**Background**
Job shops that cut brackets, mould plates and gearbox parts in steel, iron and aluminium run batches of 1 to 200. They need an enclosed vertical CNC machining centre that one operator can load and leave to work, changing tools by itself. We plan 120 machines a year.

**Goals**
- Clamping surface at least 800 × 450 mm, for 500 kg of work and fixture.
- Travel at least 700 mm sideways and 450 mm front to back. The spindle nose reaches from 160 to 600 mm above the table.
- Sustained feed force of 3 kN in both horizontal directions and downwards.
- Rapids of 40 m/min horizontally and 30 m/min vertically.
- Spindle: 7000 rpm, and 40 N m continuous.
- At least 20 tools, each up to 70 mm across, 250 mm long and 7 kg; exchange within 4 s.
- Holes placed within 0.02 mm over the travel.
- Loading by hoist through a front opening at least 950 mm wide.
- At least 150 litres of coolant.

**Constraints**
- Tool holders are BT40. Customers' fixtures fit 18 mm T-slots at 90 mm pitch.
- With everything shut: 3.0 m wide, 2.8 m deep and 3.1 m high at most. Mass up to 6.5 t.
- Supply: 400 V three-phase, 40 A at most; air at 6 bar.
- Wet coolant, fine chips, 10 to 35 °C, two shifts.
- Guarding to ISO 16090-1: no door opens before the spindle stands still.
- Factory cost at most 55,000 euros.
- We have turning, milling, grinding and sheet-metal shops, welding, painting and an assembly hall. Regular suppliers cover plastics moulding, foundry work, heat treatment, gears, springs, forgings, extrusions, electronics and catalogue machine parts.

## Design

**Where the three motions go**

The heaviest case is 500 kg of work at the end of the sideways travel, with 3 kN of cutting force. I first ask what should move. A travelling column keeps the work still, but column, head and tool changer would weigh about 1.66 t, against 1.23 t for saddle, table and load, and the feed drive would have to grow. So the column stands still, the table moves in X on a saddle, the saddle moves in Y on the bed, and the head moves in Z. Strokes are 800, 500 and 550 mm.

The table is 1000 × 500 mm. At the end of X, table and load (about 780 kg) sit 400 mm off centre. With the Y rails at ±340 mm they tip by 780 × 0.06 = 47 kg m, while the 450 kg saddle holds back 450 × 0.34 = 153 kg m. Rails at ±250 mm would give 117 against 113, and the far blocks would be pulled upward. A 3 kN side cut at the table's top adds 106 kg m; higher up, it lifts the far blocks at ±340 mm too, which the guides must bear.

The throat follows from Y: half the stroke plus half the table is 500 mm, the column's way cover takes 42 mm, and 8 mm is left, 2 mm of it for the covers at the table's ends. That makes 550 mm from spindle axis to rail tops. The column is an inverted Y, because the saddle's rear cover has to run under it.

In width, the table sweeps 1800 mm and the folded covers come on top. Two-box covers can't fold to less than the 800 mm stroke, which makes 3.4 m in all before any wall. Four boxes of 340 mm fold into 406 mm a side, and the machine is 2.7 m wide. The electrical cabinet stands beside the column: behind the bed, its 0.58 m would make the machine about 2.95 m deep, and the limit is 2.8 m.

**Feeds that are fast and still push**

Scraped iron ways damp well. But table, load and saddle weigh 1230 kg, and at a friction of 0.12 they would eat 1.4 kN of feed force. I take rolling guides: size 35 in X, size 45 in Y and Z.

The servos turn 3000 rpm, so 40 m/min needs a lead of at least 13.3 mm. A 16 mm lead gives 48 m/min. At 90 % efficiency a 9.55 N m motor would push with 9.55 × 2π × 0.9 / 0.016 = 3375 N, and wipers and covers may take 400 N of that: 2975 N is just short of 3 kN. So X and Y have 14.3 N m, which gives 14.3 × 2π × 0.9 / 0.016 = 5.1 kN. Z lifts about 430 kg, so it gets a 12 mm lead, the same torque and a brake: 36 m/min and 6.7 kN.

For the 0.02 mm, each 40 mm screw is held at both ends and stretched by 0.023 mm a metre, the growth of two degrees. A washer ground to the measured stack sets this. All three drives share one motor bracket, one tail housing and one nut seat, so each pattern or fixture serves 360 pieces a year. That is where the cost limit helps most.

**Spindle beside its motor**

A built-in motor spindle offers speed that nobody asked for and is the dearest choice. A motor in line above the spindle stacks about 500 mm of head, 270 mm of release cylinder, about 80 mm of coupling, 470 mm of motor and 155 mm of air: 3.1 m from the floor, with nothing to spare. So the motor stands 280 mm behind the spindle and drives it 1:1 by a toothed belt. The cover's top is at 2815 mm.

The motor gives 48 N m up to 1500 rpm and turns up to 8000 rpm. Four 70 mm bore bearings sit at the nose and two 60 mm ones float above. At a mean diameter of 90 mm the speed factor is 0.72 million, which the maker must confirm for a greased, preloaded set.

Disc springs hold the tool with 10 kN at 30 mm of compression. Ten more to release makes about 13 kN. Straight from 6 bar that takes a 168 mm piston, so I buy an air-over-oil cylinder. Its push passes through the standing spindle bearings. That stays open: their static axial rating must be checked against its 25 kN, or the cylinder must grip the spindle.

**Four seconds for a tool**

A carousel that meets the spindle itself is cheaper. But half a turn at 75°/s takes 2.4 s, and two carriage strokes and two head lifts won't fit in the rest. So a 24-pot disc indexes while the machine cuts, one pot tips down, and a double arm swaps the tools. One cam disc turns the arm through a rack and a second cam lifts it, so the two motions can't lose step. At 24 rpm one cam turn takes 2.5 s. It pauses twice for the drawbar.

Half full of 7 kg tools, the disc pulls with 7 × 9.81 × 0.307 × 7.66 = 161 N m. The worm drive gives 27 × 8 = 216 N m. Neighbouring tools stand 80 mm apart.

**Chips, coolant and doors**

Sloping trays on both sides of the bed are flushed forward into a slotted pan over a full-width trough. Trough and side tank hold about 200 litres. The enclosure hangs on the bed by arms of 80 × 80 × 5 tube, so it is levelled with the machine. A front arm with 2 kN at 743 mm works at 2000 × 743 / 32,900 = 45 N/mm².

The two front doors take their roof sections with them, which lets a hoist rope in. Four spring-locked switches hold front and side doors until the spindle drive reports standstill.

**How it is made**

Solid, the bed alone would weigh about 6 t. It is cast in grey iron with 25 mm walls and 20 mm ribs, open below for the cores, and comes to about 1.65 t. Saddle, column, table and head are cast the same way. Apart from the table, they are stress relieved between roughing and finishing. Most seats are raised pads that a cutter reaches. Spindle parts are turned, hardened where they wear, and ground.

The enclosure is mostly 2 mm steel, laser cut, bent, welded and powder coated; 120 a year wouldn't repay press tools. The pots do repay a mould: 2880 a year in glass-filled nylon, parted along the middle. Guides, screws, bearings, motors, telescopic covers, control, switchgear and pumps are bought.

Assembly starts with the bed on six levelling screws, then trays and base frame, Y drive, saddle, X drive and table. Column and head follow, and the spindle goes in from below as a finished cartridge. The changer is set on two jack screws, aligned by grinding its shim, and dowelled. Walls, doors, roof, cabinet, tank, plinth and control close the machine.

**What the brief gets**

- Clamping surface: met, 916 × 500 mm between the gutters. T-slots 18 at 90 mm and BT40: met.
- 500 kg: met; the table is laid out for 600 kg. At the end of X a Y rail bears (780 × 740 + 450 × 340) / 680 = 1074 kg, 5.3 kN a block; size 45 carries over 50 kN.
- Travel: met, 800 × 500 mm; nose 140 to 690 mm over the table.
- Feed force: met in X and Y by the sum, with the drag still to be tested: the motors give 5.1 kN and wipers and covers may take 0.4 kN. That leaves 5054 − 400 = 4654 N. Downwards: met, 6.7 kN, and the head's weight helps. A cutter that pulls the head down with 3 kN asks 7.2 kN of Z, above its continuous 6.7 kN: the mean torque of such cuts must be worked out, or Z gets a larger motor.
- Rapids: 48 and 36 m/min by the motors; the asked 40 and 30 need 2500 rpm, which the ball nuts' maker must allow. Spindle: 8000 rpm, once the bearings' maker confirms it; torque met, 48 N m up to 1500 rpm, less belt loss.
- Tools: met, 24 of the asked size; for 7 kg the nylon pots' creep must still be worked out. A 250 mm tool passes only 285 mm above the table during a change, so taller work must be moved aside.
- Exchange: 2.5 s plus two short waits, to be tested. Hole position: open; each degree beyond the screws' two adds up to 0.009 mm over 800 mm, so their warming must be worked out before the test.
- Front opening: met, 1076 mm at the narrowest. On the left half the hoist rope stops 28 mm short of the table's centre line; on the right it passes it.
- Coolant: met, about 200 litres.
- Size: met, 2.71 × 2.47 × 2.82 m with the control folded in. Mass: met, 5.5 t estimated.
- Supply: 25 kVA or 36.6 A by the sum: 16 A for the spindle's 11 kW before losses, 14.1 A for the axes' 9 kW, 4 A for the pump and the changer's cam motor, and 2.5 A for the control circuits. That is close to the 40 A allowed and must be checked against the amplifiers' data, and the spindle capped if they draw more; the machine needs a 40 A fuse in the shop. Air at 6 bar: met.
- Wet chips, 10 to 35 °C, two shifts: to be tested, once the life of guides, screws and bearings is worked out.
- Guarding: locks on both front and both side doors; stopping time and conformity to be tested.
- Cost: not costed, which must be done before release. The belt spindle, shared drive parts and untooled sheet metal serve it.

One more weak spot: the chip pan is 2.66 m long and draws out to the left, so that much floor must stay free there. Buyers must be asked; without it, the pan must be split.

design.py (build123d, millimetres) builds the pieces and their assembly, and ends with product, the parts list, where each made piece names the folder of its shop programs. Its other words: bodies: what moves as one, the first standing still; joins: how the copies of a body hold; joints: a tree, each at 0 in the pose drawn; couples: gears, screws, belts and cables; followers: pushed along until they touch; springs: their two ends; order: each copy with the way it comes from, and how far; show: about six seconds of the product at work; bends: pressed aside as the other moves; carries: the load of its use; yearly: how many are made in a year; spec: the ratings, loads, sizes and flows of such a product; drives: what moves each axis; tools: tool points with their payload; harnesses: wires and cables with their ends, holds and runs, cut to length; fills: oil, gas, sand, potting or vacuum in a vessel, not drawn. Part 1 of 10:

FILE: design.py
"""Vertical machining centre, size 850: BT40 belt spindle, 24-pot arm changer, full enclosure."""
import math
from collections import Counter
from functools import cache
from itertools import accumulate, pairwise
from typing import NamedTuple

from build123d import *


# ---------------------------------------------------------------- main sizes
# x = 0 is the spindle's plane, y = 0 the face of the front panels, z = 0 the floor.
HALF_WIDTH, DEPTH, ROOF_TOP = 1350, 2250, 2185
X_STROKE, Y_STROKE, Z_STROKE = 800, 500, 550
SPINDLE_Y, NOSE_Z = 910, 1625  # the head stands at the top of its stroke
TABLE_Y, TABLE_TOP = 750, 935
TABLE_LENGTH, TABLE_WIDTH = 1000, 500
THROAT = 550  # spindle axis to the tops of the column rails
CHANGE_DROP = 40  # the head changes tools this far under the top
ARM_OFFSET = (255, 72)  # the changer arm's axis lies left of and behind the spindle, and the pot as far again
GRIP_ANGLE = -math.degrees(math.atan2(ARM_OFFSET[1], ARM_OFFSET[0]))
Y_RANGE = (SPINDLE_Y - Y_STROKE / 2 - TABLE_Y, SPINDLE_Y + Y_STROKE / 2 - TABLE_Y)
SHEET = 2
SEAT_FIT = 0.012  # a bearing seat is this much over its size (k5)

SADDLE = Pos(0, TABLE_Y, 0)  # saddle and table
HEAD = Pos(0, SPINDLE_Y, NOSE_Z)  # the middle of the spindle's nose face
HERE = Location()
FLIP = Rot(180, 0, 0)

# ---------------------------------------------------------------- features
ADD, CUT, KEEP = Mode.ADD, Mode.SUBTRACT, Mode.INTERSECT
RIGHT, LEFT, REAR, FRONT, UP, DOWN = (1, 0, 0), (-1, 0, 0), (0, 1, 0), (0, -1, 0), (0, 0, 1), (0, 0, -1)
WAY = {"X": RIGHT, "Y": REAR, "Z": UP}
SIDES = (-1, 1)


def across(axis, at):
    """The sketch plane across an axis. Its coordinates are (y, z), (x, z) or (x, y)."""
    return {"X": Plane.YZ.offset(at), "Y": Plane.XZ.offset(-at), "Z": Plane.XY.offset(at)}[axis]


def facing(way, point):
    """A place whose z points along a way."""
    return Plane(point, x_dir=REAR if way[0] else RIGHT, z_dir=way).location


def polar(radius, degrees):
    return radius * math.cos(math.radians(degrees)), radius * math.sin(math.radians(degrees))


def on_circle(diameter, count, start=0):
    return [polar(diameter / 2, start + 360 * k / count) for k in range(count)]


def row(count, pitch, middle=0):
    return [middle + (k - (count - 1) / 2) * pitch for k in range(count)]


def bays(start, end, count, rib):
    """The rooms between evenly spaced ribs."""
    pitch = (end - start + rib) / count
    return [(start + k * pitch, start + (k + 1) * pitch - rib) for k in range(count)]


def symmetric(half):
    """A whole outline from its right half."""
    return half + [(-p[0], *p[1:]) for p in reversed(half)]


def outline(plane, corners):
    """A sketch through corners (u, v), or (u, v, radius) where they are rounded."""
    with BuildSketch(plane) as shape:
        Polygon(*[p[:2] for p in corners], align=None)
        for radius in sorted({p[2] for p in corners if len(p) > 2}):
            spots = [p for p in corners if p[2:] == (radius,)]
            fillet([v for v in shape.vertices() if any(math.dist((v.X, v.Y), p[:2]) < 1e-4 for p in spots)], radius)
    return shape.sketch


def prism(axis, start, end, corners, mode=ADD):
    extrude(outline(across(axis, start), corners), end - start, dir=WAY[axis], mode=mode)


def slab(axis, start, end, u, v, radius, mode=ADD):
    """A rectangle with round corners, from u[0] to u[1] and v[0] to v[1], extruded along an axis."""
    prism(axis, start, end, rounded(u, v, radius), mode)


def block(x, y, z, mode=ADD):
    with Locations((sum(x) / 2, sum(y) / 2, sum(z) / 2)):
        Box(abs(x[1] - x[0]), abs(y[1] - y[0]), abs(z[1] - z[0]), mode=mode)


def wide(width, middle=0):
    return middle - width / 2, middle + width / 2


def rod(axis, start, end, diameter, spots=((0, 0),), mode=ADD):
    with BuildSketch(across(axis, start)) as circles:
        with Locations(*spots):
            Circle(diameter / 2)
    extrude(circles.sketch, end - start, dir=WAY[axis], mode=mode)


def bore(axis, start, end, diameter, spots=((0, 0),)):
    rod(axis, start, end, diameter, spots, CUT)


def hexagon(start, end, flats, mode=ADD):
    prism("Z", start, end, on_circle(flats / math.cos(math.pi / 6), 6), mode)


def turned(corners, mode=ADD):
    """A section of (radius, z) revolved about z."""
    revolve(outline(Plane.XZ, corners), Axis.Z, mode=mode)


def stepped(start, steps, mode=ADD):
    """A shaft or bore along z: each step is (diameter, the z at which it ends)."""
    starts = [start] + [z for _, z in steps]
    turned([(0, start), *[p for (d, z), z0 in zip(steps, starts) for p in ((d / 2, z0), (d / 2, z))], (0, starts[-1])], mode)


def beside(path, gap):
    """The line that runs a gap to the left of a path."""
    ways = [(Vector(b[:2]) - Vector(a[:2])).normalized() for a, b in zip(path, path[1:])]
    lefts = [Vector(-w.Y, w.X) for w in ways]
    mitres = [(a + b) / (1 + a.dot(b)) for a, b in zip(lefts[:1] + lefts, lefts + lefts[-1:])]
    return [(p[0] + gap * m.X, p[1] + gap * m.Y) for p, m in zip(path, mitres)]


def fold(axis, start, end, path, t=SHEET):
    """Bent sheet. The path is the face that is outside at the first bend; the inside radius is t, or a corner's third number."""
    turns = [math.copysign(1, (b[0] - a[0]) * (c[1] - b[1]) - (b[1] - a[1]) * (c[0] - b[0])) for a, b, c in zip(path, path[1:], path[2:])]
    near, far = [p[:2] for p in path], beside(path, turns[0] * t)
    for k, turn in enumerate(turns, 1):
        radius = path[k][2] if len(path[k]) > 2 else t
        near[k] += (radius + t * (turn == turns[0]),)
        far[k] += (radius + t * (turn != turns[0]),)
    prism(axis, start, end, near + far[::-1])


def pan(axis, face, rim, u, v, t=SHEET):
    """A sheet across an axis, its outside at face, with four flanges that reach to rim."""
    first, second = (name for name in "XYZ" if name != axis)
    for along, other, span, length in ((second, first, u, v), (first, second, v, u)):
        path = [(span[0], rim), (span[0], face), (span[1], face), (span[1], rim)]
        fold(along, length[0] + 2 * t, length[1] - 2 * t, [p if other < axis else p[::-1] for p in path], t)


def other_hand(piece):
    with BuildPart() as mirrored:
        add(piece)
        mirror(about=Plane.YZ, mode=Mode.REPLACE)
    return mirrored.part


def drafted(plane, height, corners, draft, mode=ADD):
    """An outline that narrows by its draft as it rises from a plane; a negative draft widens it."""
    extrude(outline(plane, corners), height, dir=plane.z_dir, taper=draft, mode=mode)


def rounded(u, v, radius):
    return [(u[0], v[0], radius), (u[1], v[0], radius), (u[1], v[1], radius), (u[0], v[1], radius)]


def lead_ins(piece, size, *rims, axis="Z"):
    """Chamfers the round edges that are named by (diameter, place along the axis)."""
    circles = piece.edges().filter_by(GeomType.CIRCLE)
    chamfer([edge for edge in circles if any(math.dist((2 * edge.radius, edge.arc_center.dot(Vector(WAY[axis]))), rim) < 1e-3 for rim in rims)], size)


def ring(outside, inside, height, edge=0):
    with BuildPart() as piece:
        turned([(inside / 2, 0), (outside / 2, 0), (outside / 2, height), (inside / 2, height)])
        if edge:
            chamfer(piece.edges().filter_by(GeomType.CIRCLE), edge)
    return piece.part


# ---------------------------------------------------------------- screws, nuts and bearings
CAP, BUTTON, HEX = "ISO4762", "ISO7380", "ISO4017"
SCREW_NAMES = {CAP: "Cap screw", BUTTON: "Button screw", HEX: "Hexagon screw"}
HEADS = {CAP: {3: (5.5, 3, 2.5), 4: (7, 4, 3), 5: (8.5, 5, 4), 6: (10, 6, 5), 8: (13, 8, 6), 10: (16, 10, 8), 12: (18, 12, 10), 16: (24, 16, 14), 20: (30, 20, 17)},
         BUTTON: {4: (7.6, 2.2, 2.5), 5: (9.5, 2.75, 3), 6: (10.5, 3.3, 4), 8: (14, 4.4, 5)}, HEX: {6: (11, 4, 10), 8: (14.4, 5.3, 13)}}  # across, high, key
CLEARANCE = {3: 3.4, 4: 4.5, 5: 5.5, 6: 6.6, 8: 9, 10: 11, 12: 13.5, 16: 17.5, 20: 22}  # ISO 273, medium
G_EIGHTH, G_QUARTER, G_HALF, G_THREE_QUARTERS, FITTING_THREAD = 9.73, 13.16, 20.96, 26.44, 6
PITCH = {3: 0.5, 4: 0.7, 5: 0.8, 6: 1, 8: 1.25, 10: 1.5, 12: 1.75, 16: 2, 20: 2.5, G_EIGHTH: 0.907, G_QUARTER: 1.337, G_HALF: 1.814, G_THREE_QUARTERS: 1.814}  # ISO 261, coarse; ISO 228
SPOT_FACE = 2  # a cast face is sunk this far under a screw's head
REAMED_TIGHT = 0.02  # a dowel's hole is this much under size in the piece that keeps the dowel
COUNTERBORE = {4: 8, 5: 10, 6: 11, 8: 15, 10: 20, 12: 20, 16: 26, 20: 33}


class Screws(NamedTuple):
    """Like screws of one joint. A place is the middle of the face under the head; grip is what the shank passes freely."""
    standard: str
    d: int
    length: int
    grip: float
    places: list

    def piece(self):
        return f"{SCREW_NAMES[self.standard]} M{self.d}x{self.length}"

    def at(self, *frames):
        return self._replace(places=[frame * place for frame in frames for place in self.places])

    def within(self, frame):
        return self.at(frame.inverse())

    def ways(self):
        return [tuple(round(c, 6) + 0.0 for c in place.z_axis.direction) for place in self.places]

    def both_sides(self):
        twins = [facing((-w[0], w[1], w[2]), (-p.position.X, p.position.Y, p.position.Z)) for p, w in zip(self.places, self.ways())]
        return self._replace(places=self.places + twins)

    def also(self, way, points):
        return self._replace(places=self.places + [facing(way, p) for p in points])

    def copies(self):
        return [place * make_screw(self.standard, self.d, self.length) for place in self.places]


def caps(d, length, grip, way, points):
    return Screws(CAP, d, length, grip, []).also(way, points)


def bolts(d, length, grip, way, points):
    return Screws(HEX, d, length, grip, []).also(way, points)


def buttons(way, points, d=5, length=10, grip=SHEET):
    return Screws(BUTTON, d, length, grip, []).also(way, points)


def clear(*sets, sink=0):
    """Clearance holes, counterbored where the heads are sunk."""
    for screws in sets:
        with Locations(*screws.places):
            Cylinder(CLEARANCE[screws.d] / 2, screws.grip, align=(Align.CENTER, Align.CENTER, Align.MAX), mode=CUT)
            if sink:
                Cylinder(COUNTERBORE[screws.d] / 2, sink, align=(Align.CENTER, Align.CENTER, Align.MIN), mode=CUT)


def drilled(places, d, depth):
    """Holes that run down from their places."""
    with Locations(*places):
        Cylinder(d / 2, depth, align=(Align.CENTER, Align.CENTER, Align.MAX), mode=CUT)


def tap_drill(d, pitch):
    return round(d - pitch, 1) if d - pitch <= 13 else round(4 * (d - pitch)) / 4


def threaded(places, d, depth, pitch=None):
    """Tapped holes; the tap drill runs two pitches further."""
    pitch = pitch or PITCH[d]
    drilled(places, d, depth)
    drilled(places, tap_drill(d, pitch), depth + 2 * pitch)


def tap(*sets, depth=None):
    """The threads for screws. They run two pitches past the tips, unless their depth is given."""
    for screws in sets:
        threaded([place * Pos(0, 0, -screws.grip) for place in screws.places], screws.d, depth or screws.length - screws.grip + 2 * PITCH[screws.d])


@cache
def make_screw(standard, d, length):
    head, high, key = HEADS[standard][d]
    crown = [(head / 2, 0.9 * high), (0.45 * head, high)] if standard == CAP else [(head / 2, 0.15 * high), (0.42 * head, 0.65 * high, 0.4 * d), (0.6 * key, high)]
    with BuildPart() as screw:
        shank = [(0, -length), (d / 2 - 0.5, -length), (d / 2, 0.5 - length), (d / 2, 0)]
        if standard == HEX:
            turned([*shank, (0, 0)])
            hexagon(0, high, key)
        else:
            turned([*shank, (head / 2, 0), *crown, (0, high)])
            hexagon(0.45 * high, high, key, CUT)
    return screw.part


def make_grub(d, length, key):
    """A headless screw or plug, with its top at z = 0."""
    with BuildPart() as grub:
        rod("Z", -length, 0, d)
        hexagon(-length / 2, 0, key, CUT)
    return grub.part


@cache
def make_nut(d, flats, height):
    with BuildPart() as nut:
        hexagon(0, height, flats)
        bore("Z", 0, height, d)
    return nut.part


@cache
def make_lock_nut(d, outside, height):
    with BuildPart() as nut:
        add(ring(outside, d, height))
        chamfer(nut.edges().filter_by(GeomType.CIRCLE).group_by(SortBy.RADIUS)[-1], 1.5)
        with PolarLocations(outside / 2, 4):  # slots for the hook spanner
            Box(5, 6, 2 * height, mode=CUT)
        drilled([Rot(0, 0, a) * facing(RIGHT, (outside / 2, 0, height / 2)) for a in row(3, 120, 45)], 3, 3)  # three radial screws press brass pads on to the thread
    return nut.part


class Bearing(NamedTuple):
    bore: float
    outside: float
    width: float
    ball: float
    balls: int


B7206, B7014, B7012, B7010 = Bearing(30, 62, 16, 9.3, 12), Bearing(70, 110, 20, 11.6, 20), Bearing(60, 95, 18, 10.2, 20), Bearing(50, 80, 16, 8.7, 19)


@cache
def make_outer_ring(size):
    mean = (size.bore + size.outside) / 4
    back, front = mean + 0.2 * size.ball, mean + 0.47 * size.ball  # a high shoulder at the back, relieved at the front
    with BuildPart() as outer:
        turned([(back, 0), (size.outside / 2, 0, 1), (size.outside / 2, size.width, 1), (front, size.width), (front, size.width / 2), (back, size.width / 2)])
        with Locations((0, 0, size.width / 2)):
            Torus(mean, 0.52 * size.ball, mode=CUT)
    return outer.part


@cache
def make_inner_ring(size):
    mean = (size.bore + size.outside) / 4
    land = mean - 0.3 * size.ball
    with BuildPart() as inner:
        turned([(size.bore / 2, 0, 1), (land, 0), (land, size.width), (size.bore / 2, size.width, 1)])
        with Locations((0, 0, size.width / 2)), PolarLocations(mean, size.balls, 180 / size.balls):
            Sphere(size.ball / 2)
    return inner.part


@cache
def make_matched_pair(make_ring, size):
    """The outer or the inner rings of two bearings that are sold as a set, back to back."""
    with BuildPart() as pair:
        with Locations(*[Pos(0, 0, size.width) * turn for turn in (FLIP, HERE)]):
            add(make_ring(size))
    return pair.part


@cache
def make_parallel_key(width, height, length):
    """DIN 6885 A. It stands along z, with its back at x = 0."""
    with BuildPart() as key:
        with BuildSketch(Plane.YZ):
            SlotOverall(length, width, rotation=90)
        extrude(amount=height)
    return key.part


@cache
def make_dowel(d, length):
    with BuildPart() as pin:
        rod("Z", 0, length, d)
        chamfer(pin.edges().filter_by(GeomType.CIRCLE), 0.5)
    return pin.part


SENSOR_D, SENSOR_PITCH, SENSOR_LENGTH, SENSOR_THREAD, SENSOR_GAP, SENSOR_NUT = 12, 1, 60, 42, 1, 4  # sensor M12
PLUG_WELL = (24, 8)  # a counterbore for the nut of its plug, where a sensor lies deep in a casting


@cache
def make_sensor():
    """Its face lies at z = 0 and looks up."""
    with BuildPart() as sensor:
        stepped(-SENSOR_LENGTH, [(10.6, -SENSOR_THREAD), (SENSOR_D, 0)])
        bore("Z", -SENSOR_LENGTH, 6 - SENSOR_LENGTH, 8.2)  # the socket
    return sensor.part


# ---------------------------------------------------------------- guides
class Guide(NamedTuple):
    """A profile rail with its flanged block."""
    rail_width: float
    rail_height: float
    pitch: float
    rail_screw: tuple  # thread, length, grip, counterbore
    height: float
    gap: float
    width: float
    length: float
    steel: float
    flange: float
    holes: tuple  # along, across
    block_screw: tuple  # thread, length, grip


RAIL_35 = Guide(34, 29, 80, (8, 30, 17, 14), 48, 7.5, 100, 112, 80, 18, (62, 82), (10, 45, 30))
RAIL_45 = Guide(45, 38, 105, (12, 40, 21, 20), 60, 9.5, 120, 139, 97, 22, (80, 100), (12, 60, 40))
X_RAIL_LENGTH, Y_RAIL_LENGTH, Z_RAIL_LENGTH = 1560, 1030, 1200
X_RAIL_SPAN, Y_RAIL_SPAN, Z_RAIL_SPAN = 350, 680, 360
X_BLOCK_SPAN, Y_BLOCK_SPAN, Z_BLOCK_SPAN = 600, 350, 340
X_SEAT, Y_SEAT, Z_SEAT = 772, 530, SPINDLE_Y + THROAT + RAIL_45.rail_height  # the faces that the rails lie on
TABLE_FOOT, SADDLE_FOOT, HEAD_BACK = X_SEAT + RAIL_35.height, Y_SEAT + RAIL_45.height, Z_SEAT - RAIL_45.height - SPINDLE_Y
Z_RAIL_MIDDLE, Z_BLOCK_MIDDLE, Z_NUT = 1545, 1870, 1960


def along(way, up, point):
    """A place whose x runs along an axis of the machine and whose z points from the base to the slide."""
    return Plane(point, x_dir=way, z_dir=up).location


X_RAILS = [Pos(0, y, X_SEAT) for y in wide(X_RAIL_SPAN, TABLE_Y)]
Y_RAILS = [along(REAR, UP, (x, SPINDLE_Y, Y_SEAT)) for x in wide(Y_RAIL_SPAN)]
Z_RAILS = [along(UP, FRONT, (x, Z_SEAT, Z_RAIL_MIDDLE)) for x in wide(Z_RAIL_SPAN)]
X_BLOCKS = [rail * Pos(s, 0, 0) for rail in X_RAILS for s in wide(X_BLOCK_SPAN)]
Y_BLOCKS = [rail * Pos(s, 0, 0) for rail in Y_RAILS for s in wide(Y_BLOCK_SPAN, TABLE_Y - SPINDLE_Y)]
Z_BLOCKS = [rail * Pos(s, 0, 0) for rail in Z_RAILS for s in wide(Z_BLOCK_SPAN, Z_BLOCK_MIDDLE - Z_RAIL_MIDDLE)]


def rail_screws(size, length):
    d, shank, grip, _ = size.rail_screw
    return caps(d, shank, grip, UP, [(x, 0, grip) for x in row(int((length - 40) // size.pitch) + 1, size.pitch)])


def block_screws(size):
    d, shank, grip = size.block_screw
    return caps(d, shank, grip, UP, [(x, y, size.height + grip) for x in wide(size.holes[0]) for y in wide(size.holes[1])])


X_RAIL_SCREWS, X_BLOCK_SCREWS = rail_screws(RAIL_35, X_RAIL_LENGTH).at(*X_RAILS), block_screws(RAIL_35).at(*X_BLOCKS)
Y_RAIL_SCREWS, Y_BLOCK_SCREWS = rail_screws(RAIL_45, Y_RAIL_LENGTH).at(*Y_RAILS), block_screws(RAIL_45).at(*Y_BLOCKS)
Z_RAIL_SCREWS, Z_BLOCK_SCREWS = rail_screws(RAIL_45, Z_RAIL_LENGTH).at(*Z_RAILS), block_screws(RAIL_45).at(*Z_BLOCKS)


def rail_section(size, play=0.0):
    side, waist, h = size.rail_width / 2 + play, 0.35 * size.rail_width + play, size.rail_height
    return symmetric([(side, 0), (side, 0.45 * h), (waist, 0.58 * h), (waist, 0.68 * h), (side, 0.8 * h), (side, h - 2 + play), (side - 2, h + play)])


@cache
def make_rail(size, length):
    screws = rail_screws(size, length)
    with BuildPart() as rail:
        prism("X", *wide(length), rail_section(size))
        clear(screws)
        bore("Z", screws.grip, size.rail_height, size.rail_screw[3], [(p.position.X, 0) for p in screws.places])
    return rail.part


@cache
def make_block(size):
    with BuildPart() as carriage:
        block(wide(size.steel), wide(0.7 * size.width), (size.gap, size.height))
        block(wide(size.steel), wide(size.width), (size.height - size.flange, size.height))
        slab("X", *wide(size.length), wide(0.68 * size.width), (size.gap, size.height - 2.5), 3)  # end caps with wipers
        prism("X", *wide(size.length), rail_section(size, 0.1), CUT)
        bore("Z", size.height - size.flange, size.height, size.block_screw[0], [(x, y) for x in wide(size.holes[0]) for y in wide(size.holes[1])])
    return carriage.part


# ---------------------------------------------------------------- feed drives
# A drive's origin is on the screw's axis, at the shoulder next to the motor; x runs to the tail, z to the slide.
SCREW_D, JOURNAL, JOURNAL_LENGTH, STUB, STUB_LENGTH = 40, 30, 72, 25, 38
X_LEAD, Y_LEAD, Z_LEAD = 16, 16, 12
NUT_BODY, NUT_FLANGE, NUT_FLATS, NUT_CIRCLE, NUT_COLLAR, NUT_LENGTH = 63, 93, 70, 78, 14, 105  # ball nut 40, DIN 69051
PAD_DROP, SLIDE_RISE = 80, 60  # from the screw's axis to the base's pad and to the slide's
SEAT_LENGTH, SEAT_WIDTH, SHOULDER, SHOULDER_BORE, SPACER = 80, 120, 10, 54, 15
BUFFER, OVERTRAVEL = 12, 8  # at each end of the stroke the nut is this far from its buffer
# A washer on each screw's tail shoulder is ground to the stack as measured between the dowelled housings, less the stretch, and the tail nut draws the screw out on to it.
STRETCH, STRETCH_WASHER = 0.023, 3  # mm a metre: the growth of two degrees, 4.4 kN at the most
CAP_HEIGHT, CAP_SPIGOT, CAP_GAP = 10, 2, 0.4  # the gap stays open under the flange, so that the spigot clamps the rings
PAIR = 2 * B7206.width
MOTOR_FACE, COUPLING_AT, COUPLING_LENGTH = -196, -162, 83
FOOT_WIDTH, FOOT_HEIGHT, FOOT_HOLES, TAIL_FOOT, FOOT_DOWEL = 200, 25, 168, 72, (8, 40)
HOUSING_TOP, MOTOR_FLANGE, FLANGE_TOP, DRAFT = 50, 22, 66, math.tan(math.radians(1.5))
CHANNEL_FLOOR = -PAD_DROP - 10
SERVO_SQUARE, SERVO_SPIGOT, SERVO_CIRCLE, SERVO_SHAFT = 130, 110, 145, 24  # servo 130
SERVO_LENGTH, BRAKED_LENGTH = 208, 236
NUT_HOME = CAP_HEIGHT + BUFFER + OVERTRAVEL + NUT_COLLAR  # the nut's seat at the motor's end of the stroke
AXIAL = Plane.YZ.location  # lays a turned piece along the screw

# Way oil comes to the nut seat in a rolling loop, and crosses it in a gallery with a metering junction at each end.
OIL_TUBE, OIL_GALLERY, JUNCTION_DEPTH, OIL_OUTLETS = 4, (SEAT_LENGTH / 2, 44), 16, (-12, 12)
OIL_ELBOW, OIL_NUT_OUTLET = (-12, -18, 25), (-22, 0, 8)  # ports of a junction
JUNCTIONS = [Pos(OIL_GALLERY[0], 0, OIL_GALLERY[1]) * Rot(0, 0, turn) * facing(FRONT, (0, -SEAT_WIDTH / 2, 0)) for turn in (0, 180)]

END_CAP_SCREWS = caps(6, 20, CAP_HEIGHT - CAP_SPIGOT, DOWN, [(*p, -CAP_HEIGHT) for p in on_circle(78, 4, 45)])
SERVO_SCREWS = caps(8, 30, 12, DOWN, [(*p, -12) for p in on_circle(SERVO_CIRCLE, 4, 45)])
NUT_SCREWS = caps(8, 30, NUT_COLLAR, DOWN, [(*polar(NUT_CIRCLE / 2, a + half), -NUT_COLLAR) for half in (0, 180) for a in row(4, 30)])
SEAT_SCREWS = caps(12, 60, 40, UP, [(x, y, SLIDE_RISE + 40) for x in wide(50, SEAT_LENGTH / 2) for y in wide(90)])
BRACKET_SCREWS = caps(12, 45, FOOT_HEIGHT, UP, [(x, y, FOOT_HEIGHT - PAD_DROP) for x in (-170, -25) for y in wide(FOOT_HOLES)])
TAIL_SCREWS = caps(12, 45, FOOT_HEIGHT, UP, [(x, y, FOOT_HEIGHT - PAD_DROP) for x in (14, 56) for y in wide(FOOT_HOLES)])
BRACKET_DOWELS, TAIL_DOWELS = ([Pos(x, y, FOOT_HEIGHT + SPOT_FACE - PAD_DROP) for y in wide(FOOT_HOLES)] for x in (-60, 35))


class Feed:
    """Where the pieces of one feed drive stand. seat: the middle of the nut seat; spare: the travel left toward the motor."""

    def __init__(self, way, up, seat, stroke, spare):
        self.thread = stroke + NUT_LENGTH + 2 * (CAP_HEIGHT + BUFFER + OVERTRAVEL)
        self.seat = along(way, up, seat) * Pos(-SEAT_LENGTH / 2, 0, 0)
        self.origin = self.seat * Pos(-NUT_HOME - spare, 0, 0)
        self.way, self.up = way, up
        self.tail = self.origin * Pos(self.thread, 0, 0)
        self.screw, self.nut = self.origin * AXIAL, self.seat * AXIAL
        self.motor, self.coupling = self.screw * Pos(0, 0, MOTOR_FACE), self.screw * Pos(0, 0, COUPLING_AT)
        self.ends = [self.screw * FLIP, self.tail * AXIAL]  # z points away from the thread
        self.foot_screws = BRACKET_SCREWS._replace(places=BRACKET_SCREWS.at(self.origin).places + TAIL_SCREWS.at(self.tail).places)
        self.dowels = [self.origin * place for place in BRACKET_DOWELS] + [self.tail * place for place in TAIL_DOWELS]
        self.junctions = [self.seat * place for place in JUNCTIONS]
        self.loop_end = self.origin * Pos(NUT_HOME + OIL_GALLERY[0] + stroke / 2, -SEAT_WIDTH / 2 - OIL_ELBOW[2], CHANNEL_FLOOR)

    def at_ends(self, z):
        return [end * Pos(0, 0, z) for end in self.ends]


X_FEED = Feed(LEFT, UP, (0, TABLE_Y, TABLE_FOOT - SLIDE_RISE), X_STROKE, X_STROKE / 2)
Y_FEED = Feed(FRONT, UP, (0, TABLE_Y, SADDLE_FOOT - SLIDE_RISE), Y_STROKE, Y_RANGE[1])
Z_FEED = Feed(DOWN, FRONT, (0, SPINDLE_Y + HEAD_BACK + SLIDE_RISE, Z_NUT), Z_STROKE, 0)
FEEDS = (X_FEED, Y_FEED, Z_FEED)


def feed_pads(feed, frame=HERE):
    """The two machined pads that a drive stands on."""
    for place, x in ((feed.origin, (MOTOR_FACE, CAP_SPIGOT)), (feed.tail, (-CAP_SPIGOT, TAIL_FOOT))):
        with Locations(frame.inverse() * place):
            block(x, wide(FOOT_WIDTH), (CHANNEL_FLOOR - 28, -PAD_DROP))


def feed_holes(feed, frame=HERE):
    tap(feed.foot_screws.within(frame))
    drilled([frame.inverse() * place for place in feed.dowels], FOOT_DOWEL[0] - REAMED_TIGHT, FOOT_DOWEL[1] + 4)


def make_ball_screw(thread):
    with BuildPart() as screw:
        stepped(-JOURNAL_LENGTH - STUB_LENGTH, [(STUB, -JOURNAL_LENGTH), (JOURNAL, -PAIR), (JOURNAL + SEAT_FIT, 0), (SCREW_D, thread - STRETCH_WASHER),
                                                (JOURNAL + SEAT_FIT, thread + PAIR), (JOURNAL, thread + JOURNAL_LENGTH)])
        ends = screw.edges().filter_by(GeomType.CIRCLE).sort_by(Axis.Z)
        chamfer([ends[0], ends[-1]], 1)
    return screw.part


@cache
def make_ball_nut():
    with BuildPart() as nut:
        stepped(-NUT_COLLAR, [(NUT_FLANGE, 0), (NUT_BODY - 0.02, NUT_LENGTH - NUT_COLLAR)])
        block(wide(NUT_FLANGE + 2), wide(NUT_FLATS), (-NUT_COLLAR, NUT_LENGTH), KEEP)
        bore("Z", -NUT_COLLAR, NUT_LENGTH, SCREW_D + 0.2)
        clear(NUT_SCREWS)
    return nut.part


@cache
def make_nut_seat():
    with BuildPart() as seat:
        prism("X", 0, SEAT_LENGTH, symmetric([(SEAT_WIDTH / 2, -46, 30), (SEAT_WIDTH / 2, SLIDE_RISE)]))
        bore("X", 0, SEAT_LENGTH, NUT_BODY)
        lead_ins(seat, 1, (NUT_BODY, 0), axis="X")
        tap(NUT_SCREWS.at(AXIAL), SEAT_SCREWS)
        threaded(JUNCTIONS, G_EIGHTH, 10)  # G1/8 ports
        bore("Y", *wide(SEAT_WIDTH), tap_drill(G_EIGHTH, PITCH[G_EIGHTH]), [OIL_GALLERY])
    return seat.part


@cache
def make_oil_junction():
    with BuildPart() as junction:
        slab("Z", 0, JUNCTION_DEPTH, (OIL_NUT_OUTLET[0], -OIL_NUT_OUTLET[0]), (-25, 9), 3)
        block((OIL_NUT_OUTLET[0], OIL_ELBOW[0]), wide(10, OIL_ELBOW[1]), (JUNCTION_DEPTH, OIL_ELBOW[2] + 5))
        rod("Z", JUNCTION_DEPTH, JUNCTION_DEPTH + 6, 9, [(x, 0) for x in OIL_OUTLETS])  # metering units
        hexagon(JUNCTION_DEPTH, JUNCTION_DEPTH + 5, 12)  # the hollow bolt
        rod("Z", -8, 0, G_EIGHTH)
        bore("Z", -8, 10, 4)
    return junction.part


def pedestal(half, top, crown, stock):
    """The drafted section of a bearing housing on its foot. stock: what the casting has under the sole."""
    foot = FOOT_HEIGHT + SPOT_FACE - PAD_DROP
    return symmetric([(FOOT_WIDTH / 2 + DRAFT * stock, -PAD_DROP - stock), (FOOT_WIDTH / 2 - DRAFT * (foot + PAD_DROP), foot, 3), (half, foot, 4), (half - DRAFT * (top - foot), top, crown)])


def motor_bracket_casting(stock=0):
    ends, flange, floor = (MOTOR_FACE - 2 * stock, CAP_SPIGOT + 2 * stock), MOTOR_FACE + MOTOR_FLANGE, -58
    with BuildPart(mode=Mode.PRIVATE) as well:  # round the coupling, open to the key
        drafted(across("Z", floor), FLANGE_TOP - floor, rounded((flange + 6, -PAIR - SHOULDER - 4), wide(94), 16), -2)
        fillet(well.edges().group_by(Axis.Z)[0], 8)
    with BuildPart() as casting:
        prism("X", *ends, pedestal(69, FLANGE_TOP, 6, stock))
        prism("Y", *wide(FOOT_WIDTH), [(flange - 4, FLANGE_TOP + 4), (flange + FLANGE_TOP - HOUSING_TOP, HOUSING_TOP, 12), (ends[1], HOUSING_TOP), (ends[1], FLANGE_TOP + 4)], CUT)
        add(well.part, mode=CUT)
    return casting.part


def bearing_seat(housing, way):
    """For a pair that goes in from the thread's side, against a shoulder."""
    bore("X", *sorted((-way * CAP_SPIGOT, way * PAIR)), B7206.outside)
    bore("X", *sorted((0, way * (PAIR + 2 * SHOULDER))), SHOULDER_BORE)
    lead_ins(housing, 0.5, (B7206.outside, -way * CAP_SPIGOT), axis="X")


@cache
def make_motor_bracket():
    with BuildPart() as bracket:
        add(motor_bracket_casting())
        bore("X", MOTOR_FACE, MOTOR_FACE + 7, SERVO_SPIGOT)  # servo 130 input
        bore("X", MOTOR_FACE, MOTOR_FACE + MOTOR_FLANGE + 14, 72)
        bearing_seat(bracket, -1)
        lead_ins(bracket, 0.5, (SERVO_SPIGOT, MOTOR_FACE), axis="X")
        clear(BRACKET_SCREWS, sink=SPOT_FACE)
        drilled(BRACKET_DOWELS, *FOOT_DOWEL)
        tap(SERVO_SCREWS.at(AXIAL * Pos(0, 0, MOTOR_FACE)), END_CAP_SCREWS.at(AXIAL * FLIP))
    return bracket.part


def tail_housing_casting(stock=0):
    foot, back, end = FOOT_HEIGHT + SPOT_FACE - PAD_DROP, PAIR + SHOULDER, TAIL_FOOT + 2 * stock
    with BuildPart() as casting:
        prism("X", -CAP_SPIGOT - 2 * stock, end, pedestal(58, HOUSING_TOP, 40, stock))
        prism("Y", *wide(FOOT_WIDTH), [(back - DRAFT * HOUSING_TOP, HOUSING_TOP), (back - DRAFT * foot, foot, 8), (end, foot), (end, HOUSING_TOP)], CUT)
    return casting.part


@cache
def make_tail_housing():
    with BuildPart() as housing:
        add(tail_housing_casting())
        bearing_seat(housing, 1)
        clear(TAIL_SCREWS, sink=SPOT_FACE)
        drilled(TAIL_DOWELS, *FOOT_DOWEL)
        tap(END_CAP_SCREWS.at(AXIAL))
    return housing.part


@cache
def make_bearing_cap():
    with BuildPart() as cap:
        stepped(-CAP_HEIGHT, [(94, -CAP_SPIGOT - CAP_GAP), (B7206.outside - 0.1, 0)])  # its spigot presses the outer rings
        stepped(-CAP_HEIGHT, [(SCREW_D + 1, -3), (SHOULDER_BORE, 0)], CUT)  # a gap seal round the screw
        lead_ins(cap, 0.5, (94, -CAP_HEIGHT), (SCREW_D + 1, -CAP_HEIGHT), (B7206.outside - 0.1, 0))
        clear(END_CAP_SCREWS)
    return cap.part


@cache
def make_screw_spacer():
    with BuildPart() as spacer:
        stepped(0, [(40, 3), (SHOULDER_BORE - 1, SPACER)])  # its rim is a gap seal in the shoulder
        bore("Z", 0, SPACER, JOURNAL + 0.1)
        lead_ins(spacer, 0.5, (SHOULDER_BORE - 1, 3), (SHOULDER_BORE - 1, SPACER), (JOURNAL + 0.1, 0), (JOURNAL + 0.1, SPACER))
    return spacer.part


@cache
def make_stretch_washer():
    return ring(SCREW_D - 0.5, JOURNAL + 0.1, STRETCH_WASHER)


@cache
def make_buffer():
    return ring(NUT_BODY, 44, BUFFER)


@cache
def make_coupling():
    hub = 31
    with BuildPart() as coupling:
        stepped(0, [(66, hub), *[(d, hub + 3 * k) for k, d in enumerate((50, 62) * 3 + (50,), 1)], (66, COUPLING_LENGTH)])
        stepped(0, [(SERVO_SHAFT, hub), (46, COUPLING_LENGTH - hub), (STUB, COUPLING_LENGTH)], CUT)
    return coupling.part


@cache
def make_servo_case(length):
    side, encoder = SERVO_SQUARE / 2, 35
    with BuildPart() as case:
        slab("Z", -12, 0, wide(SERVO_SQUARE), wide(SERVO_SQUARE), 8)
        prism("Z", encoder - length, -12, symmetric([(26, -side), (side, -26), (side, 26), (26, side)]))
        rod("Z", -length, encoder - length, 90)
        rod("Z", 0, 6, SERVO_SPIGOT - 0.02)
        rod("X", 40, side + 20, 28, [(0, encoder + 25 - length)])  # power socket
        rod("X", 40, side, 20, [(0, encoder / 2 - length)])  # encoder socket
        bore("Z", -100, 6, SERVO_SHAFT + 0.1)
        clear(SERVO_SCREWS)
    return case.part


@cache
def make_servo_shaft():
    with BuildPart() as shaft:
        rod("Z", -99.9, 65, SERVO_SHAFT)
        chamfer(shaft.edges().sort_by(Axis.Z)[-1], 1)
    return shaft.part


# ---------------------------------------------------------------- way covers
# A cover's origin is at the slide, and x runs to its fixed end. Each box lies one step inside the one before.
COVER_STEP, COVER_LIP, END_PLATE, LEDGE = 6, 15, 3, 16
X_COVER_TOP, Y_COVER_TOP, Z_COVER_FRONT = 925, 670, 1418
X_COVER_END, Y_COVER_END, Z_COVER_END = 1306, 66, 795
SKIRT_FRONT, SKIRT_KNEE, SKIRT_FOOT = -295, 875, 740
SADDLE_HALF, SADDLE_SIDE, SADDLE_TOE, X_BRACKET_FLOOR = 950, 200, 245, 630
REAR_COVER_SEAT, REAR_COVER_HALF, REAR_COVER_CROWN, REAR_COVER_END = 688, 386, 200, 870
REAR_HEM, REAR_SKIRT, REAR_SKIRT_Y = 645, 515, (250, 830)  # behind the blocks its skirts hang down outside the rails' pads
REAR_COVER = symmetric([(REAR_COVER_HALF, REAR_SKIRT), (REAR_COVER_HALF, 660), (REAR_COVER_CROWN, REAR_COVER_SEAT + SHEET)])  # pitched, to shed chips and coolant
SLIDE_PLATE, WIPER, WIPER_HALF, WIPER_TOP, KERB_X, KERB_TOP = 8, 3, 425, 725, (350, 374), 520
ARCH_GUARD_HALF, ARCH_GUARD_Z, ARCH_GUARD_DEPTH = 398, (600, 742), 66


class Cover(NamedTuple):
    section: tuple
    box: float
    boxes: int


X_COVER = Cover(((252, SKIRT_FOOT), (252, X_COVER_TOP), (-245, X_COVER_TOP), (SKIRT_FRONT, SKIRT_KNEE), (SKIRT_FRONT, SKIRT_FOOT)), 340, 4)
Y_COVER = Cover(tuple(symmetric([(470, 505), (470, 630), (300, Y_COVER_TOP)])), 308, 3)
Z_COVER = Cover(tuple(symmetric([(232, -14), (232, Z_SEAT - Z_COVER_FRONT)])), 230, 4)


def box_starts(cover, length):
    return [k * (length - cover.box) / (cover.boxes - 1) for k in range(cover.boxes)]


X_BOX_STARTS = [TABLE_LENGTH / 2 + s for s in box_starts(X_COVER, X_COVER_END - TABLE_LENGTH / 2)]
RIGHT_BOXES, LEFT_BOXES = [Pos(x, TABLE_Y, 0) for x in X_BOX_STARTS], [Pos(-x, TABLE_Y, 0) for x in X_BOX_STARTS]
FRONT_BOXES = [along(FRONT, UP, (0, TABLE_Y - SADDLE_TOE - s, 0)) for s in box_starts(Y_COVER, TABLE_Y - SADDLE_TOE - Y_COVER_END)]
Z_BOX_STARTS = box_starts(Z_COVER, NOSE_Z - Z_COVER_END)
COLUMN_BOXES = [along(DOWN, FRONT, (0, Z_SEAT, NOSE_Z - s)) for s in (*Z_BOX_STARTS[:-1], Z_BOX_STARTS[-1] - OVERTRAVEL)]  # the fixed box is longer by the overtravel

BED_Y, BED_HALF, BED_FOOT, BED_EAVES, BED_DECK = (380, 2150), 570, 70, 400, 500
COLUMN_Y, COLUMN_FOOT, COLUMN_TOP, COLUMN_HALF = (1520, 2000), 560, 2240, 245

X_COVER_SCREWS = buttons(UP, [((TABLE_LENGTH + LEDGE) / 2, y, X_COVER_TOP) for y in row(3, 135, TABLE_Y)]).both_sides()
Y_COVER_SCREWS = buttons(UP, [(x, TABLE_Y - SADDLE_TOE - LEDGE / 2, Y_COVER_TOP) for x in row(3, 240)])
Z_COVER_SCREWS = buttons(FRONT, [(x, Z_COVER_FRONT, NOSE_Z - LEDGE / 2) for x in row(3, 190)])
X_END_SCREWS = buttons(RIGHT, [(X_COVER_END + 4, y, 860) for y in wide(300, TABLE_Y)], grip=4).both_sides()
Y_END_SCREWS = buttons(FRONT, [(x, Y_COVER_END - 4, 610) for x in row(3, 300)], grip=4)
Z_END_SCREWS = buttons(DOWN, [(x, 1460, Z_COVER_END - 4) for x in row(3, 160)], grip=4)
X_BRACKET_SCREWS = caps(8, 16, 4, FRONT, [(x, -SADDLE_SIDE - 4, 700) for x in (875, 925)]).also(REAR, [(x, SADDLE_SIDE + 4, 700) for x in (875, 925)])
X_BRACKETS = [SADDLE, SADDLE * Rot(0, 0, 180)]
Y_BRACKET_SCREWS = caps(8, 16, 4, FRONT, [(x, BED_Y[0] - 4, 482) for x in (-260, -160, 160, 260)])
Z_BRACKET_SCREWS = caps(8, 16, 4, FRONT, [(x, COLUMN_Y[0] - 4, 762) for x in wide(240)])
REAR_COVER_SCREWS = buttons(UP, [(x, 225, REAR_COVER_SEAT + SHEET) for x in row(3, 165)])
WIPER_SCREWS = caps(6, 25, 2 * SHEET + SLIDE_PLATE + WIPER, FRONT, [(x, COLUMN_Y[0] - 2 * SHEET - SLIDE_PLATE - WIPER, z) for x, z in ((410, 635), (410, 710), (300, 710))]).both_sides()
ARCH_GUARD_SCREWS = buttons(REAR, [(ARCH_GUARD_HALF + 13, COLUMN_Y[1] + SHEET, z) for z in wide(90, sum(ARCH_GUARD_Z) / 2)]).both_sides()
SKIRT_SCREWS = buttons(FRONT, [(x, -TABLE_WIDTH / 2 - SHEET, TABLE_TOP - 7) for x in row(5, 240)])
STAYS = [Pos(x, 0, 0) for x in wide(944)]
TABLE_UNDER = 835
STAY_SCREWS = buttons(DOWN, [(0, y, TABLE_UNDER - SHEET) for y in (-240, -226)])
HEM_SCREWS = buttons(FRONT, [(0, SKIRT_FRONT, SKIRT_FOOT + 12)])


def make_cover_box(cover, k, through=None, tapped=None):
    def inside(depth):
        return beside(cover.section, k * COVER_STEP + depth)

    last = k == cover.boxes - 1
    with BuildPart() as box:
        prism("X", 0, cover.box, inside(0))
        if k:  # the stop that the larger box pulls on
            prism("X", 0, COVER_LIP, inside(-3))
        prism("X", 0, cover.box - (END_PLATE if last else COVER_LIP), inside(SHEET), CUT)
        if not last:  # the wiper
            prism("X", 0, cover.box, inside(COVER_STEP - 0.3), CUT)
        if through:
            clear(through)
        if tapped:
            tap(tapped)
    return box.part


@cache
def make_right_cover(k):
    return make_cover_box(X_COVER, k, k == 0 and X_COVER_SCREWS.within(RIGHT_BOXES[k]), k == 3 and X_END_SCREWS.within(RIGHT_BOXES[k]))


def make_left_cover(k):
    return other_hand(make_right_cover(k))


def make_front_cover(k):
    return make_cover_box(Y_COVER, k, k == 0 and Y_COVER_SCREWS.within(FRONT_BOXES[k]), k == 2 and Y_END_SCREWS.within(FRONT_BOXES[k]))


def make_column_cover(k):
    return make_cover_box(Z_COVER._replace(box=Z_COVER.box + OVERTRAVEL * (k == 3)), k, k == 0 and Z_COVER_SCREWS.within(COLUMN_BOXES[k]), k == 3 and Z_END_SCREWS.within(COLUMN_BOXES[k]))


@cache
def make_x_cover_bracket():
    side, floor, start = SADDLE_SIDE + 4, X_BRACKET_FLOOR, SADDLE_HALF - 100
    with BuildPart() as bracket:
        fold("X", start, X_COVER_END - 10, symmetric([(side, 735), (side, floor)]), 4)
        fold("Y", *wide(380), [(start, floor), (X_COVER_END + 4, floor), (X_COVER_END + 4, 885)], 4)
        slab("Z", floor, floor + 4, wide(130, 1040), (-50, 130), 30, CUT)  # the way of the cables, and a drain
        clear(X_BRACKET_SCREWS, X_END_SCREWS.within(SADDLE))
        tap(THIN_CLAMP_SCREWS.within(SADDLE))
    return bracket.part


def make_y_cover_bracket():
    floor = 440
    with BuildPart() as bracket:
        fold("X", *wide(720), [(BED_Y[0], BED_DECK), (BED_Y[0], floor), (Y_COVER_END - 4, floor), (Y_COVER_END - 4, 635)], 4)
        fold("Y", Y_COVER_END + 10, BED_Y[0] - 14, [(380, floor - 40), (380, floor + 4), (-380, floor + 4), (-380, floor - 40)], 4)
        clear(Y_BRACKET_SCREWS, Y_END_SCREWS)
    return bracket.part


def make_z_cover_bracket():
    with BuildPart() as bracket:
        fold("X", *wide(420), [(Z_COVER_FRONT, Z_COVER_END), (COLUMN_Y[0], Z_COVER_END), (COLUMN_Y[0], WIPER_TOP + 1)], 4)
        clear(Z_BRACKET_SCREWS, Z_END_SCREWS)
    return bracket.part


def make_rear_way_cover():  # it runs through the column's arch
    with BuildPart() as cover:
        fold("Y", SADDLE_SIDE + 5, REAR_COVER_END, REAR_COVER)
        for y in ((0, REAR_SKIRT_Y[0]), (REAR_SKIRT_Y[1], REAR_COVER_END + 20)):
            slab("X", *wide(2 * WIPER_HALF), y, (BED_DECK, REAR_HEM), 8, CUT)
        clear(REAR_COVER_SCREWS)
    return cover.part


def make_cover_slide():  # it shuts the back wall round the rear way cover, whose crown rests on it
    y, foot, under = (BACK_WALL - SLIDE_PLATE, BACK_WALL), BED_DECK + 2, beside(REAR_COVER, SHEET + 0.1)
    hem = REAR_COVER[0][1] - 3
    with BuildPart() as slide:
        slab("Y", *y, wide(2 * WIPER_HALF), (foot, WIPER_TOP), 3)
        prism("Y", *y, [(REAR_COVER_HALF + 3, hem), *beside(REAR_COVER, -3)[1:-1], (-REAR_COVER_HALF - 3, hem), (5 - REAR_COVER_HALF, hem), (5 - REAR_COVER_HALF, under[1][1] - 2),
                        under[3], under[2], (REAR_COVER_HALF - 5, under[1][1] - 2), (REAR_COVER_HALF - 5, hem)], CUT)
        slab("Y", *y, wide(SERVO_SQUARE + 10), (BED_DECK - 10, Y_SEAT + SERVO_SQUARE / 2 + 5), 5, CUT)
        clear(WIPER_SCREWS)
    return slide.part


def over_rear_cover(back, thickness, gap):
    """A plate that straddles the rear way cover."""
    foot, edge = REAR_HEM - 16, beside(REAR_COVER, -gap)
    with BuildPart() as plate:
        prism("Y", back - thickness, back, [(edge[0][0], foot), *edge[1:-1], (edge[-1][0], foot), *symmetric([(WIPER_HALF, foot, 3), (WIPER_HALF, WIPER_TOP, 3)])[::-1]])
        clear(WIPER_SCREWS)
    return plate.part


def make_cover_wiper():
    return over_rear_cover(BACK_WALL - SLIDE_PLATE, WIPER, -0.5)


def make_wiper_plate():
    return over_rear_cover(BACK_WALL - SLIDE_PLATE - WIPER, SHEET, 6)


def make_arch_guard():  # over the end of the rear way cover's stroke
    wall, back, (low, high) = COLUMN_Y[1], COLUMN_Y[1] + ARCH_GUARD_DEPTH, ARCH_GUARD_Z
    with BuildPart() as guard:
        fold("Z", low + 2 * SHEET, high - 2 * SHEET, symmetric([(ARCH_GUARD_HALF + 23, wall), (ARCH_GUARD_HALF - SHEET, wall), (ARCH_GUARD_HALF - SHEET, back - SHEET)]))
        fold("X", *wide(2 * ARCH_GUARD_HALF - 4 * SHEET), [(wall + 1, low), (back, low), (back, high), (wall + 1, high)])
        clear(ARCH_GUARD_SCREWS)
    return guard.part


def make_table_skirt():
    face = -TABLE_WIDTH / 2 - SHEET
    with BuildPart() as skirt:
        fold("X", *wide(TABLE_LENGTH - 4), [(SKIRT_FRONT, SKIRT_FOOT), (SKIRT_FRONT, SKIRT_KNEE), (face, SKIRT_KNEE + face - SKIRT_FRONT), (face, TABLE_TOP - 1)])
        clear(SKIRT_SCREWS, HEM_SCREWS.at(*STAYS))
    return skirt.part


@cache
def make_skirt_stay():
    with BuildPart() as stay:
        fold("X", *wide(30), [(SKIRT_FRONT + SHEET, SKIRT_FOOT), (SKIRT_FRONT + SHEET, TABLE_UNDER), (-216, TABLE_UNDER)])
        clear(STAY_SCREWS)
        tap(HEM_SCREWS)
    return stay.part


# ---------------------------------------------------------------- bed, saddle, table and column
WALL, RIB, CHANNEL = 25, 20, 220  # cast walls; the channel is the room of a feed drive
LEVELLERS = [(side * 522, y) for side in SIDES for y in row(3, 795, sum(BED_Y) / 2)]
PAD_SEAT, LEVELLER_FLOOR, LEVELLER_THREAD, LEVELLER_SPAN, LEVELLER_TIP = 25, 115, (30, 2), (12, 125), 24
COLUMN_FLANGE, ARCH_HALF, COLUMN_BOLTS, COLUMN_DOWEL = 50, 390, 538, (10, 80)
DATUM = 6  # the height of a shoulder that a master rail or its blocks lie against
LEVELLER_POCKET, LEVELLER_ROOM = 480, (100, 125)
COLUMN_SCREWS = caps(20, 80, COLUMN_FLANGE, UP, [(COLUMN_BOLTS, y, COLUMN_FOOT + COLUMN_FLANGE) for y in row(5, 100, sum(COLUMN_Y) / 2)]).both_sides()
COLUMN_DOWELS = [Pos(side * COLUMN_BOLTS, sum(COLUMN_Y) / 2 + side * 150, COLUMN_FOOT + COLUMN_FLANGE + SPOT_FACE) for side in SIDES]
SLOT_COUNT, SLOT_PITCH, SLOT_THROAT, SLOT_ROOM, SLOT_NECK, SLOT_DEPTH = 5, 90, 18, 30, 20, 32  # T-slot 18, ISO 299
SLOT_LENGTH = TABLE_LENGTH - 50
# The slots end in two gutters, where the T-nuts go in. These drain over the rear edge, clear of the saddle and outside the covers
GUTTERS = [rounded(wide(34, x), (25 - TABLE_WIDTH / 2, TABLE_WIDTH / 2 + 15), 10) for x in wide(SLOT_LENGTH)]
OIL_HOLE, SADDLE_OIL_HOLE, COLUMN_OIL_HOLE = 14, (112, 85), (-85, 1800)
PLUG_HEIGHT = 8
TABLE_PLUGS = [Pos(p.position.X, p.position.Y, TABLE_TOP - PLUG_HEIGHT) for p in X_BLOCK_SCREWS.places + SEAT_SCREWS.at(X_FEED.seat).places]

@cache
def bed_casting():
    channel_floor = SADDLE_FOOT - SLIDE_RISE + CHANNEL_FLOOR
    inner, under_rail, under_deck = BED_HALF - WALL, wide(36, Y_RAIL_SPAN / 2), BED_DECK - WALL
    cells = [[(under_rail[1], BED_FOOT), (inner, BED_FOOT), (inner, BED_EAVES - 14, 12), (412, under_deck, 12), (under_rail[1], under_deck, 12)],
             [(CHANNEL / 2 + RIB, BED_FOOT), (under_rail[0], BED_FOOT), (under_rail[0], under_deck, 12), (CHANNEL / 2 + RIB, under_deck, 12)]]
    rooms = bays(BED_Y[0] + WALL, BED_Y[1] - WALL, 6, RIB)
    room, ways = rooms[0][1] - rooms[0][0], wide(Y_RAIL_LENGTH + 20, SPINDLE_Y)
    with BuildPart(mode=Mode.PRIVATE) as core:  # one bay, open to the floor
        prism("Y", 0, room, symmetric([(CHANNEL / 2, BED_FOOT), (CHANNEL / 2, channel_floor - WALL, 12)]))
        for cell in cells:
            prism("Y", 0, room, cell)
        fillet([edge for edge in core.edges().filter_by(Plane.XZ) if edge.center().Z > BED_FOOT + 1], 8)
        rod("X", 0, inner - WALL, 150, [(room / 2, 250)])
        mirror(about=Plane.YZ)
    with BuildPart(mode=Mode.PRIVATE) as pocket:  # for a levelling screw and its spanner
        slab("X", LEVELLER_POCKET, BED_HALF, wide(LEVELLER_ROOM[0]), (LEVELLER_FLOOR, LEVELLER_FLOOR + LEVELLER_ROOM[1]), 10)
    with BuildPart() as bed:
        prism("Y", *BED_Y, symmetric([(BED_HALF, BED_FOOT), (BED_HALF, BED_EAVES), (420, BED_DECK, 20), (CHANNEL / 2, BED_DECK, 8), (CHANNEL / 2, channel_floor, 8)]))
        for side in SIDES:
            block((side * ARCH_HALF, side * BED_HALF), COLUMN_Y, (BED_EAVES, COLUMN_FOOT))
            for y in bays(COLUMN_Y[0] + WALL, COLUMN_Y[1] - WALL, 3, RIB):  # the column's seats are cored from outside
                prism("Y", *y, [(side * BED_HALF, BED_EAVES + 12), (side * 438, BED_DECK, 8), (side * 438, COLUMN_FOOT - 46, 8), (side * BED_HALF, COLUMN_FOOT - 46)], CUT)
            block(wide(80, side * Y_RAIL_SPAN / 2), ways, (BED_DECK, Y_SEAT))
            block([side * x for x in KERB_X], (ways[1], BACK_WALL - SLIDE_PLATE - 3), (BED_DECK, KERB_TOP))  # it keeps what drips off the rear way cover from the channel
        block((-Y_RAIL_SPAN / 2 - 40, -(Y_RAIL_SPAN + RAIL_45.rail_width) / 2), ways, (Y_SEAT, Y_SEAT + DATUM))
        with Locations(*[(0, y, 0) for y, _ in rooms]):
            add(core.part, mode=CUT)
        bore("Y", BED_Y[0] + 2 * WALL, BED_Y[1], 130, [(x, 250) for x in row(3, 225)])
        with Locations(*[Pos(0, y) * Rot(0, 0, 180 * (x < 0)) for x, y in LEVELLERS]):
            block((462, BED_HALF), wide(136), (BED_FOOT, 258))
            add(pocket.part, mode=CUT)
        bore("X", -BED_HALF, BED_HALF, 70, [(y, 130) for y in (830, 1700)])  # for the lifting bars
        feed_pads(Y_FEED)
    return bed.part


def make_bed():
    with BuildPart() as bed:
        add(bed_casting())
        bore("Z", BED_FOOT, LEVELLER_FLOOR, LEVELLER_THREAD[0], LEVELLERS)
        feed_holes(Y_FEED)
        drilled(COLUMN_DOWELS, COLUMN_DOWEL[0] - REAMED_TIGHT, COLUMN_DOWEL[1] + 4)
        tap(Y_RAIL_SCREWS, COLUMN_SCREWS, Y_BRACKET_SCREWS, ARM_PLATE_SCREWS.at(*ARM_PLATES), TRAY_BED_SCREWS, BED_DRIP_SCREWS, TANK_SCREWS, THIN_CLAMP_SCREWS, OIL_CLIP_SCREWS)
    return bed.part


@cache
def make_levelling_pad():
    with BuildPart() as pad:
        turned([(0, 0), (68, 0), (69, 1), (69, 14), (30, PAD_SEAT + 7), (0, PAD_SEAT + 7)])
        bore("Z", PAD_SEAT, PAD_SEAT + 7, LEVELLER_TIP + 0.5)
    return pad.part


@cache
def make_levelling_screw():
    (d, _), (start, end) = LEVELLER_THREAD, LEVELLER_SPAN
    with BuildPart() as screw:
        stepped(0, [(LEVELLER_TIP, start), (d, end)])
        lead_ins(screw, 1.5, (LEVELLER_TIP, 0), (d, start), (d, end))
        hexagon(end, end + 20, 22)
    return screw.part
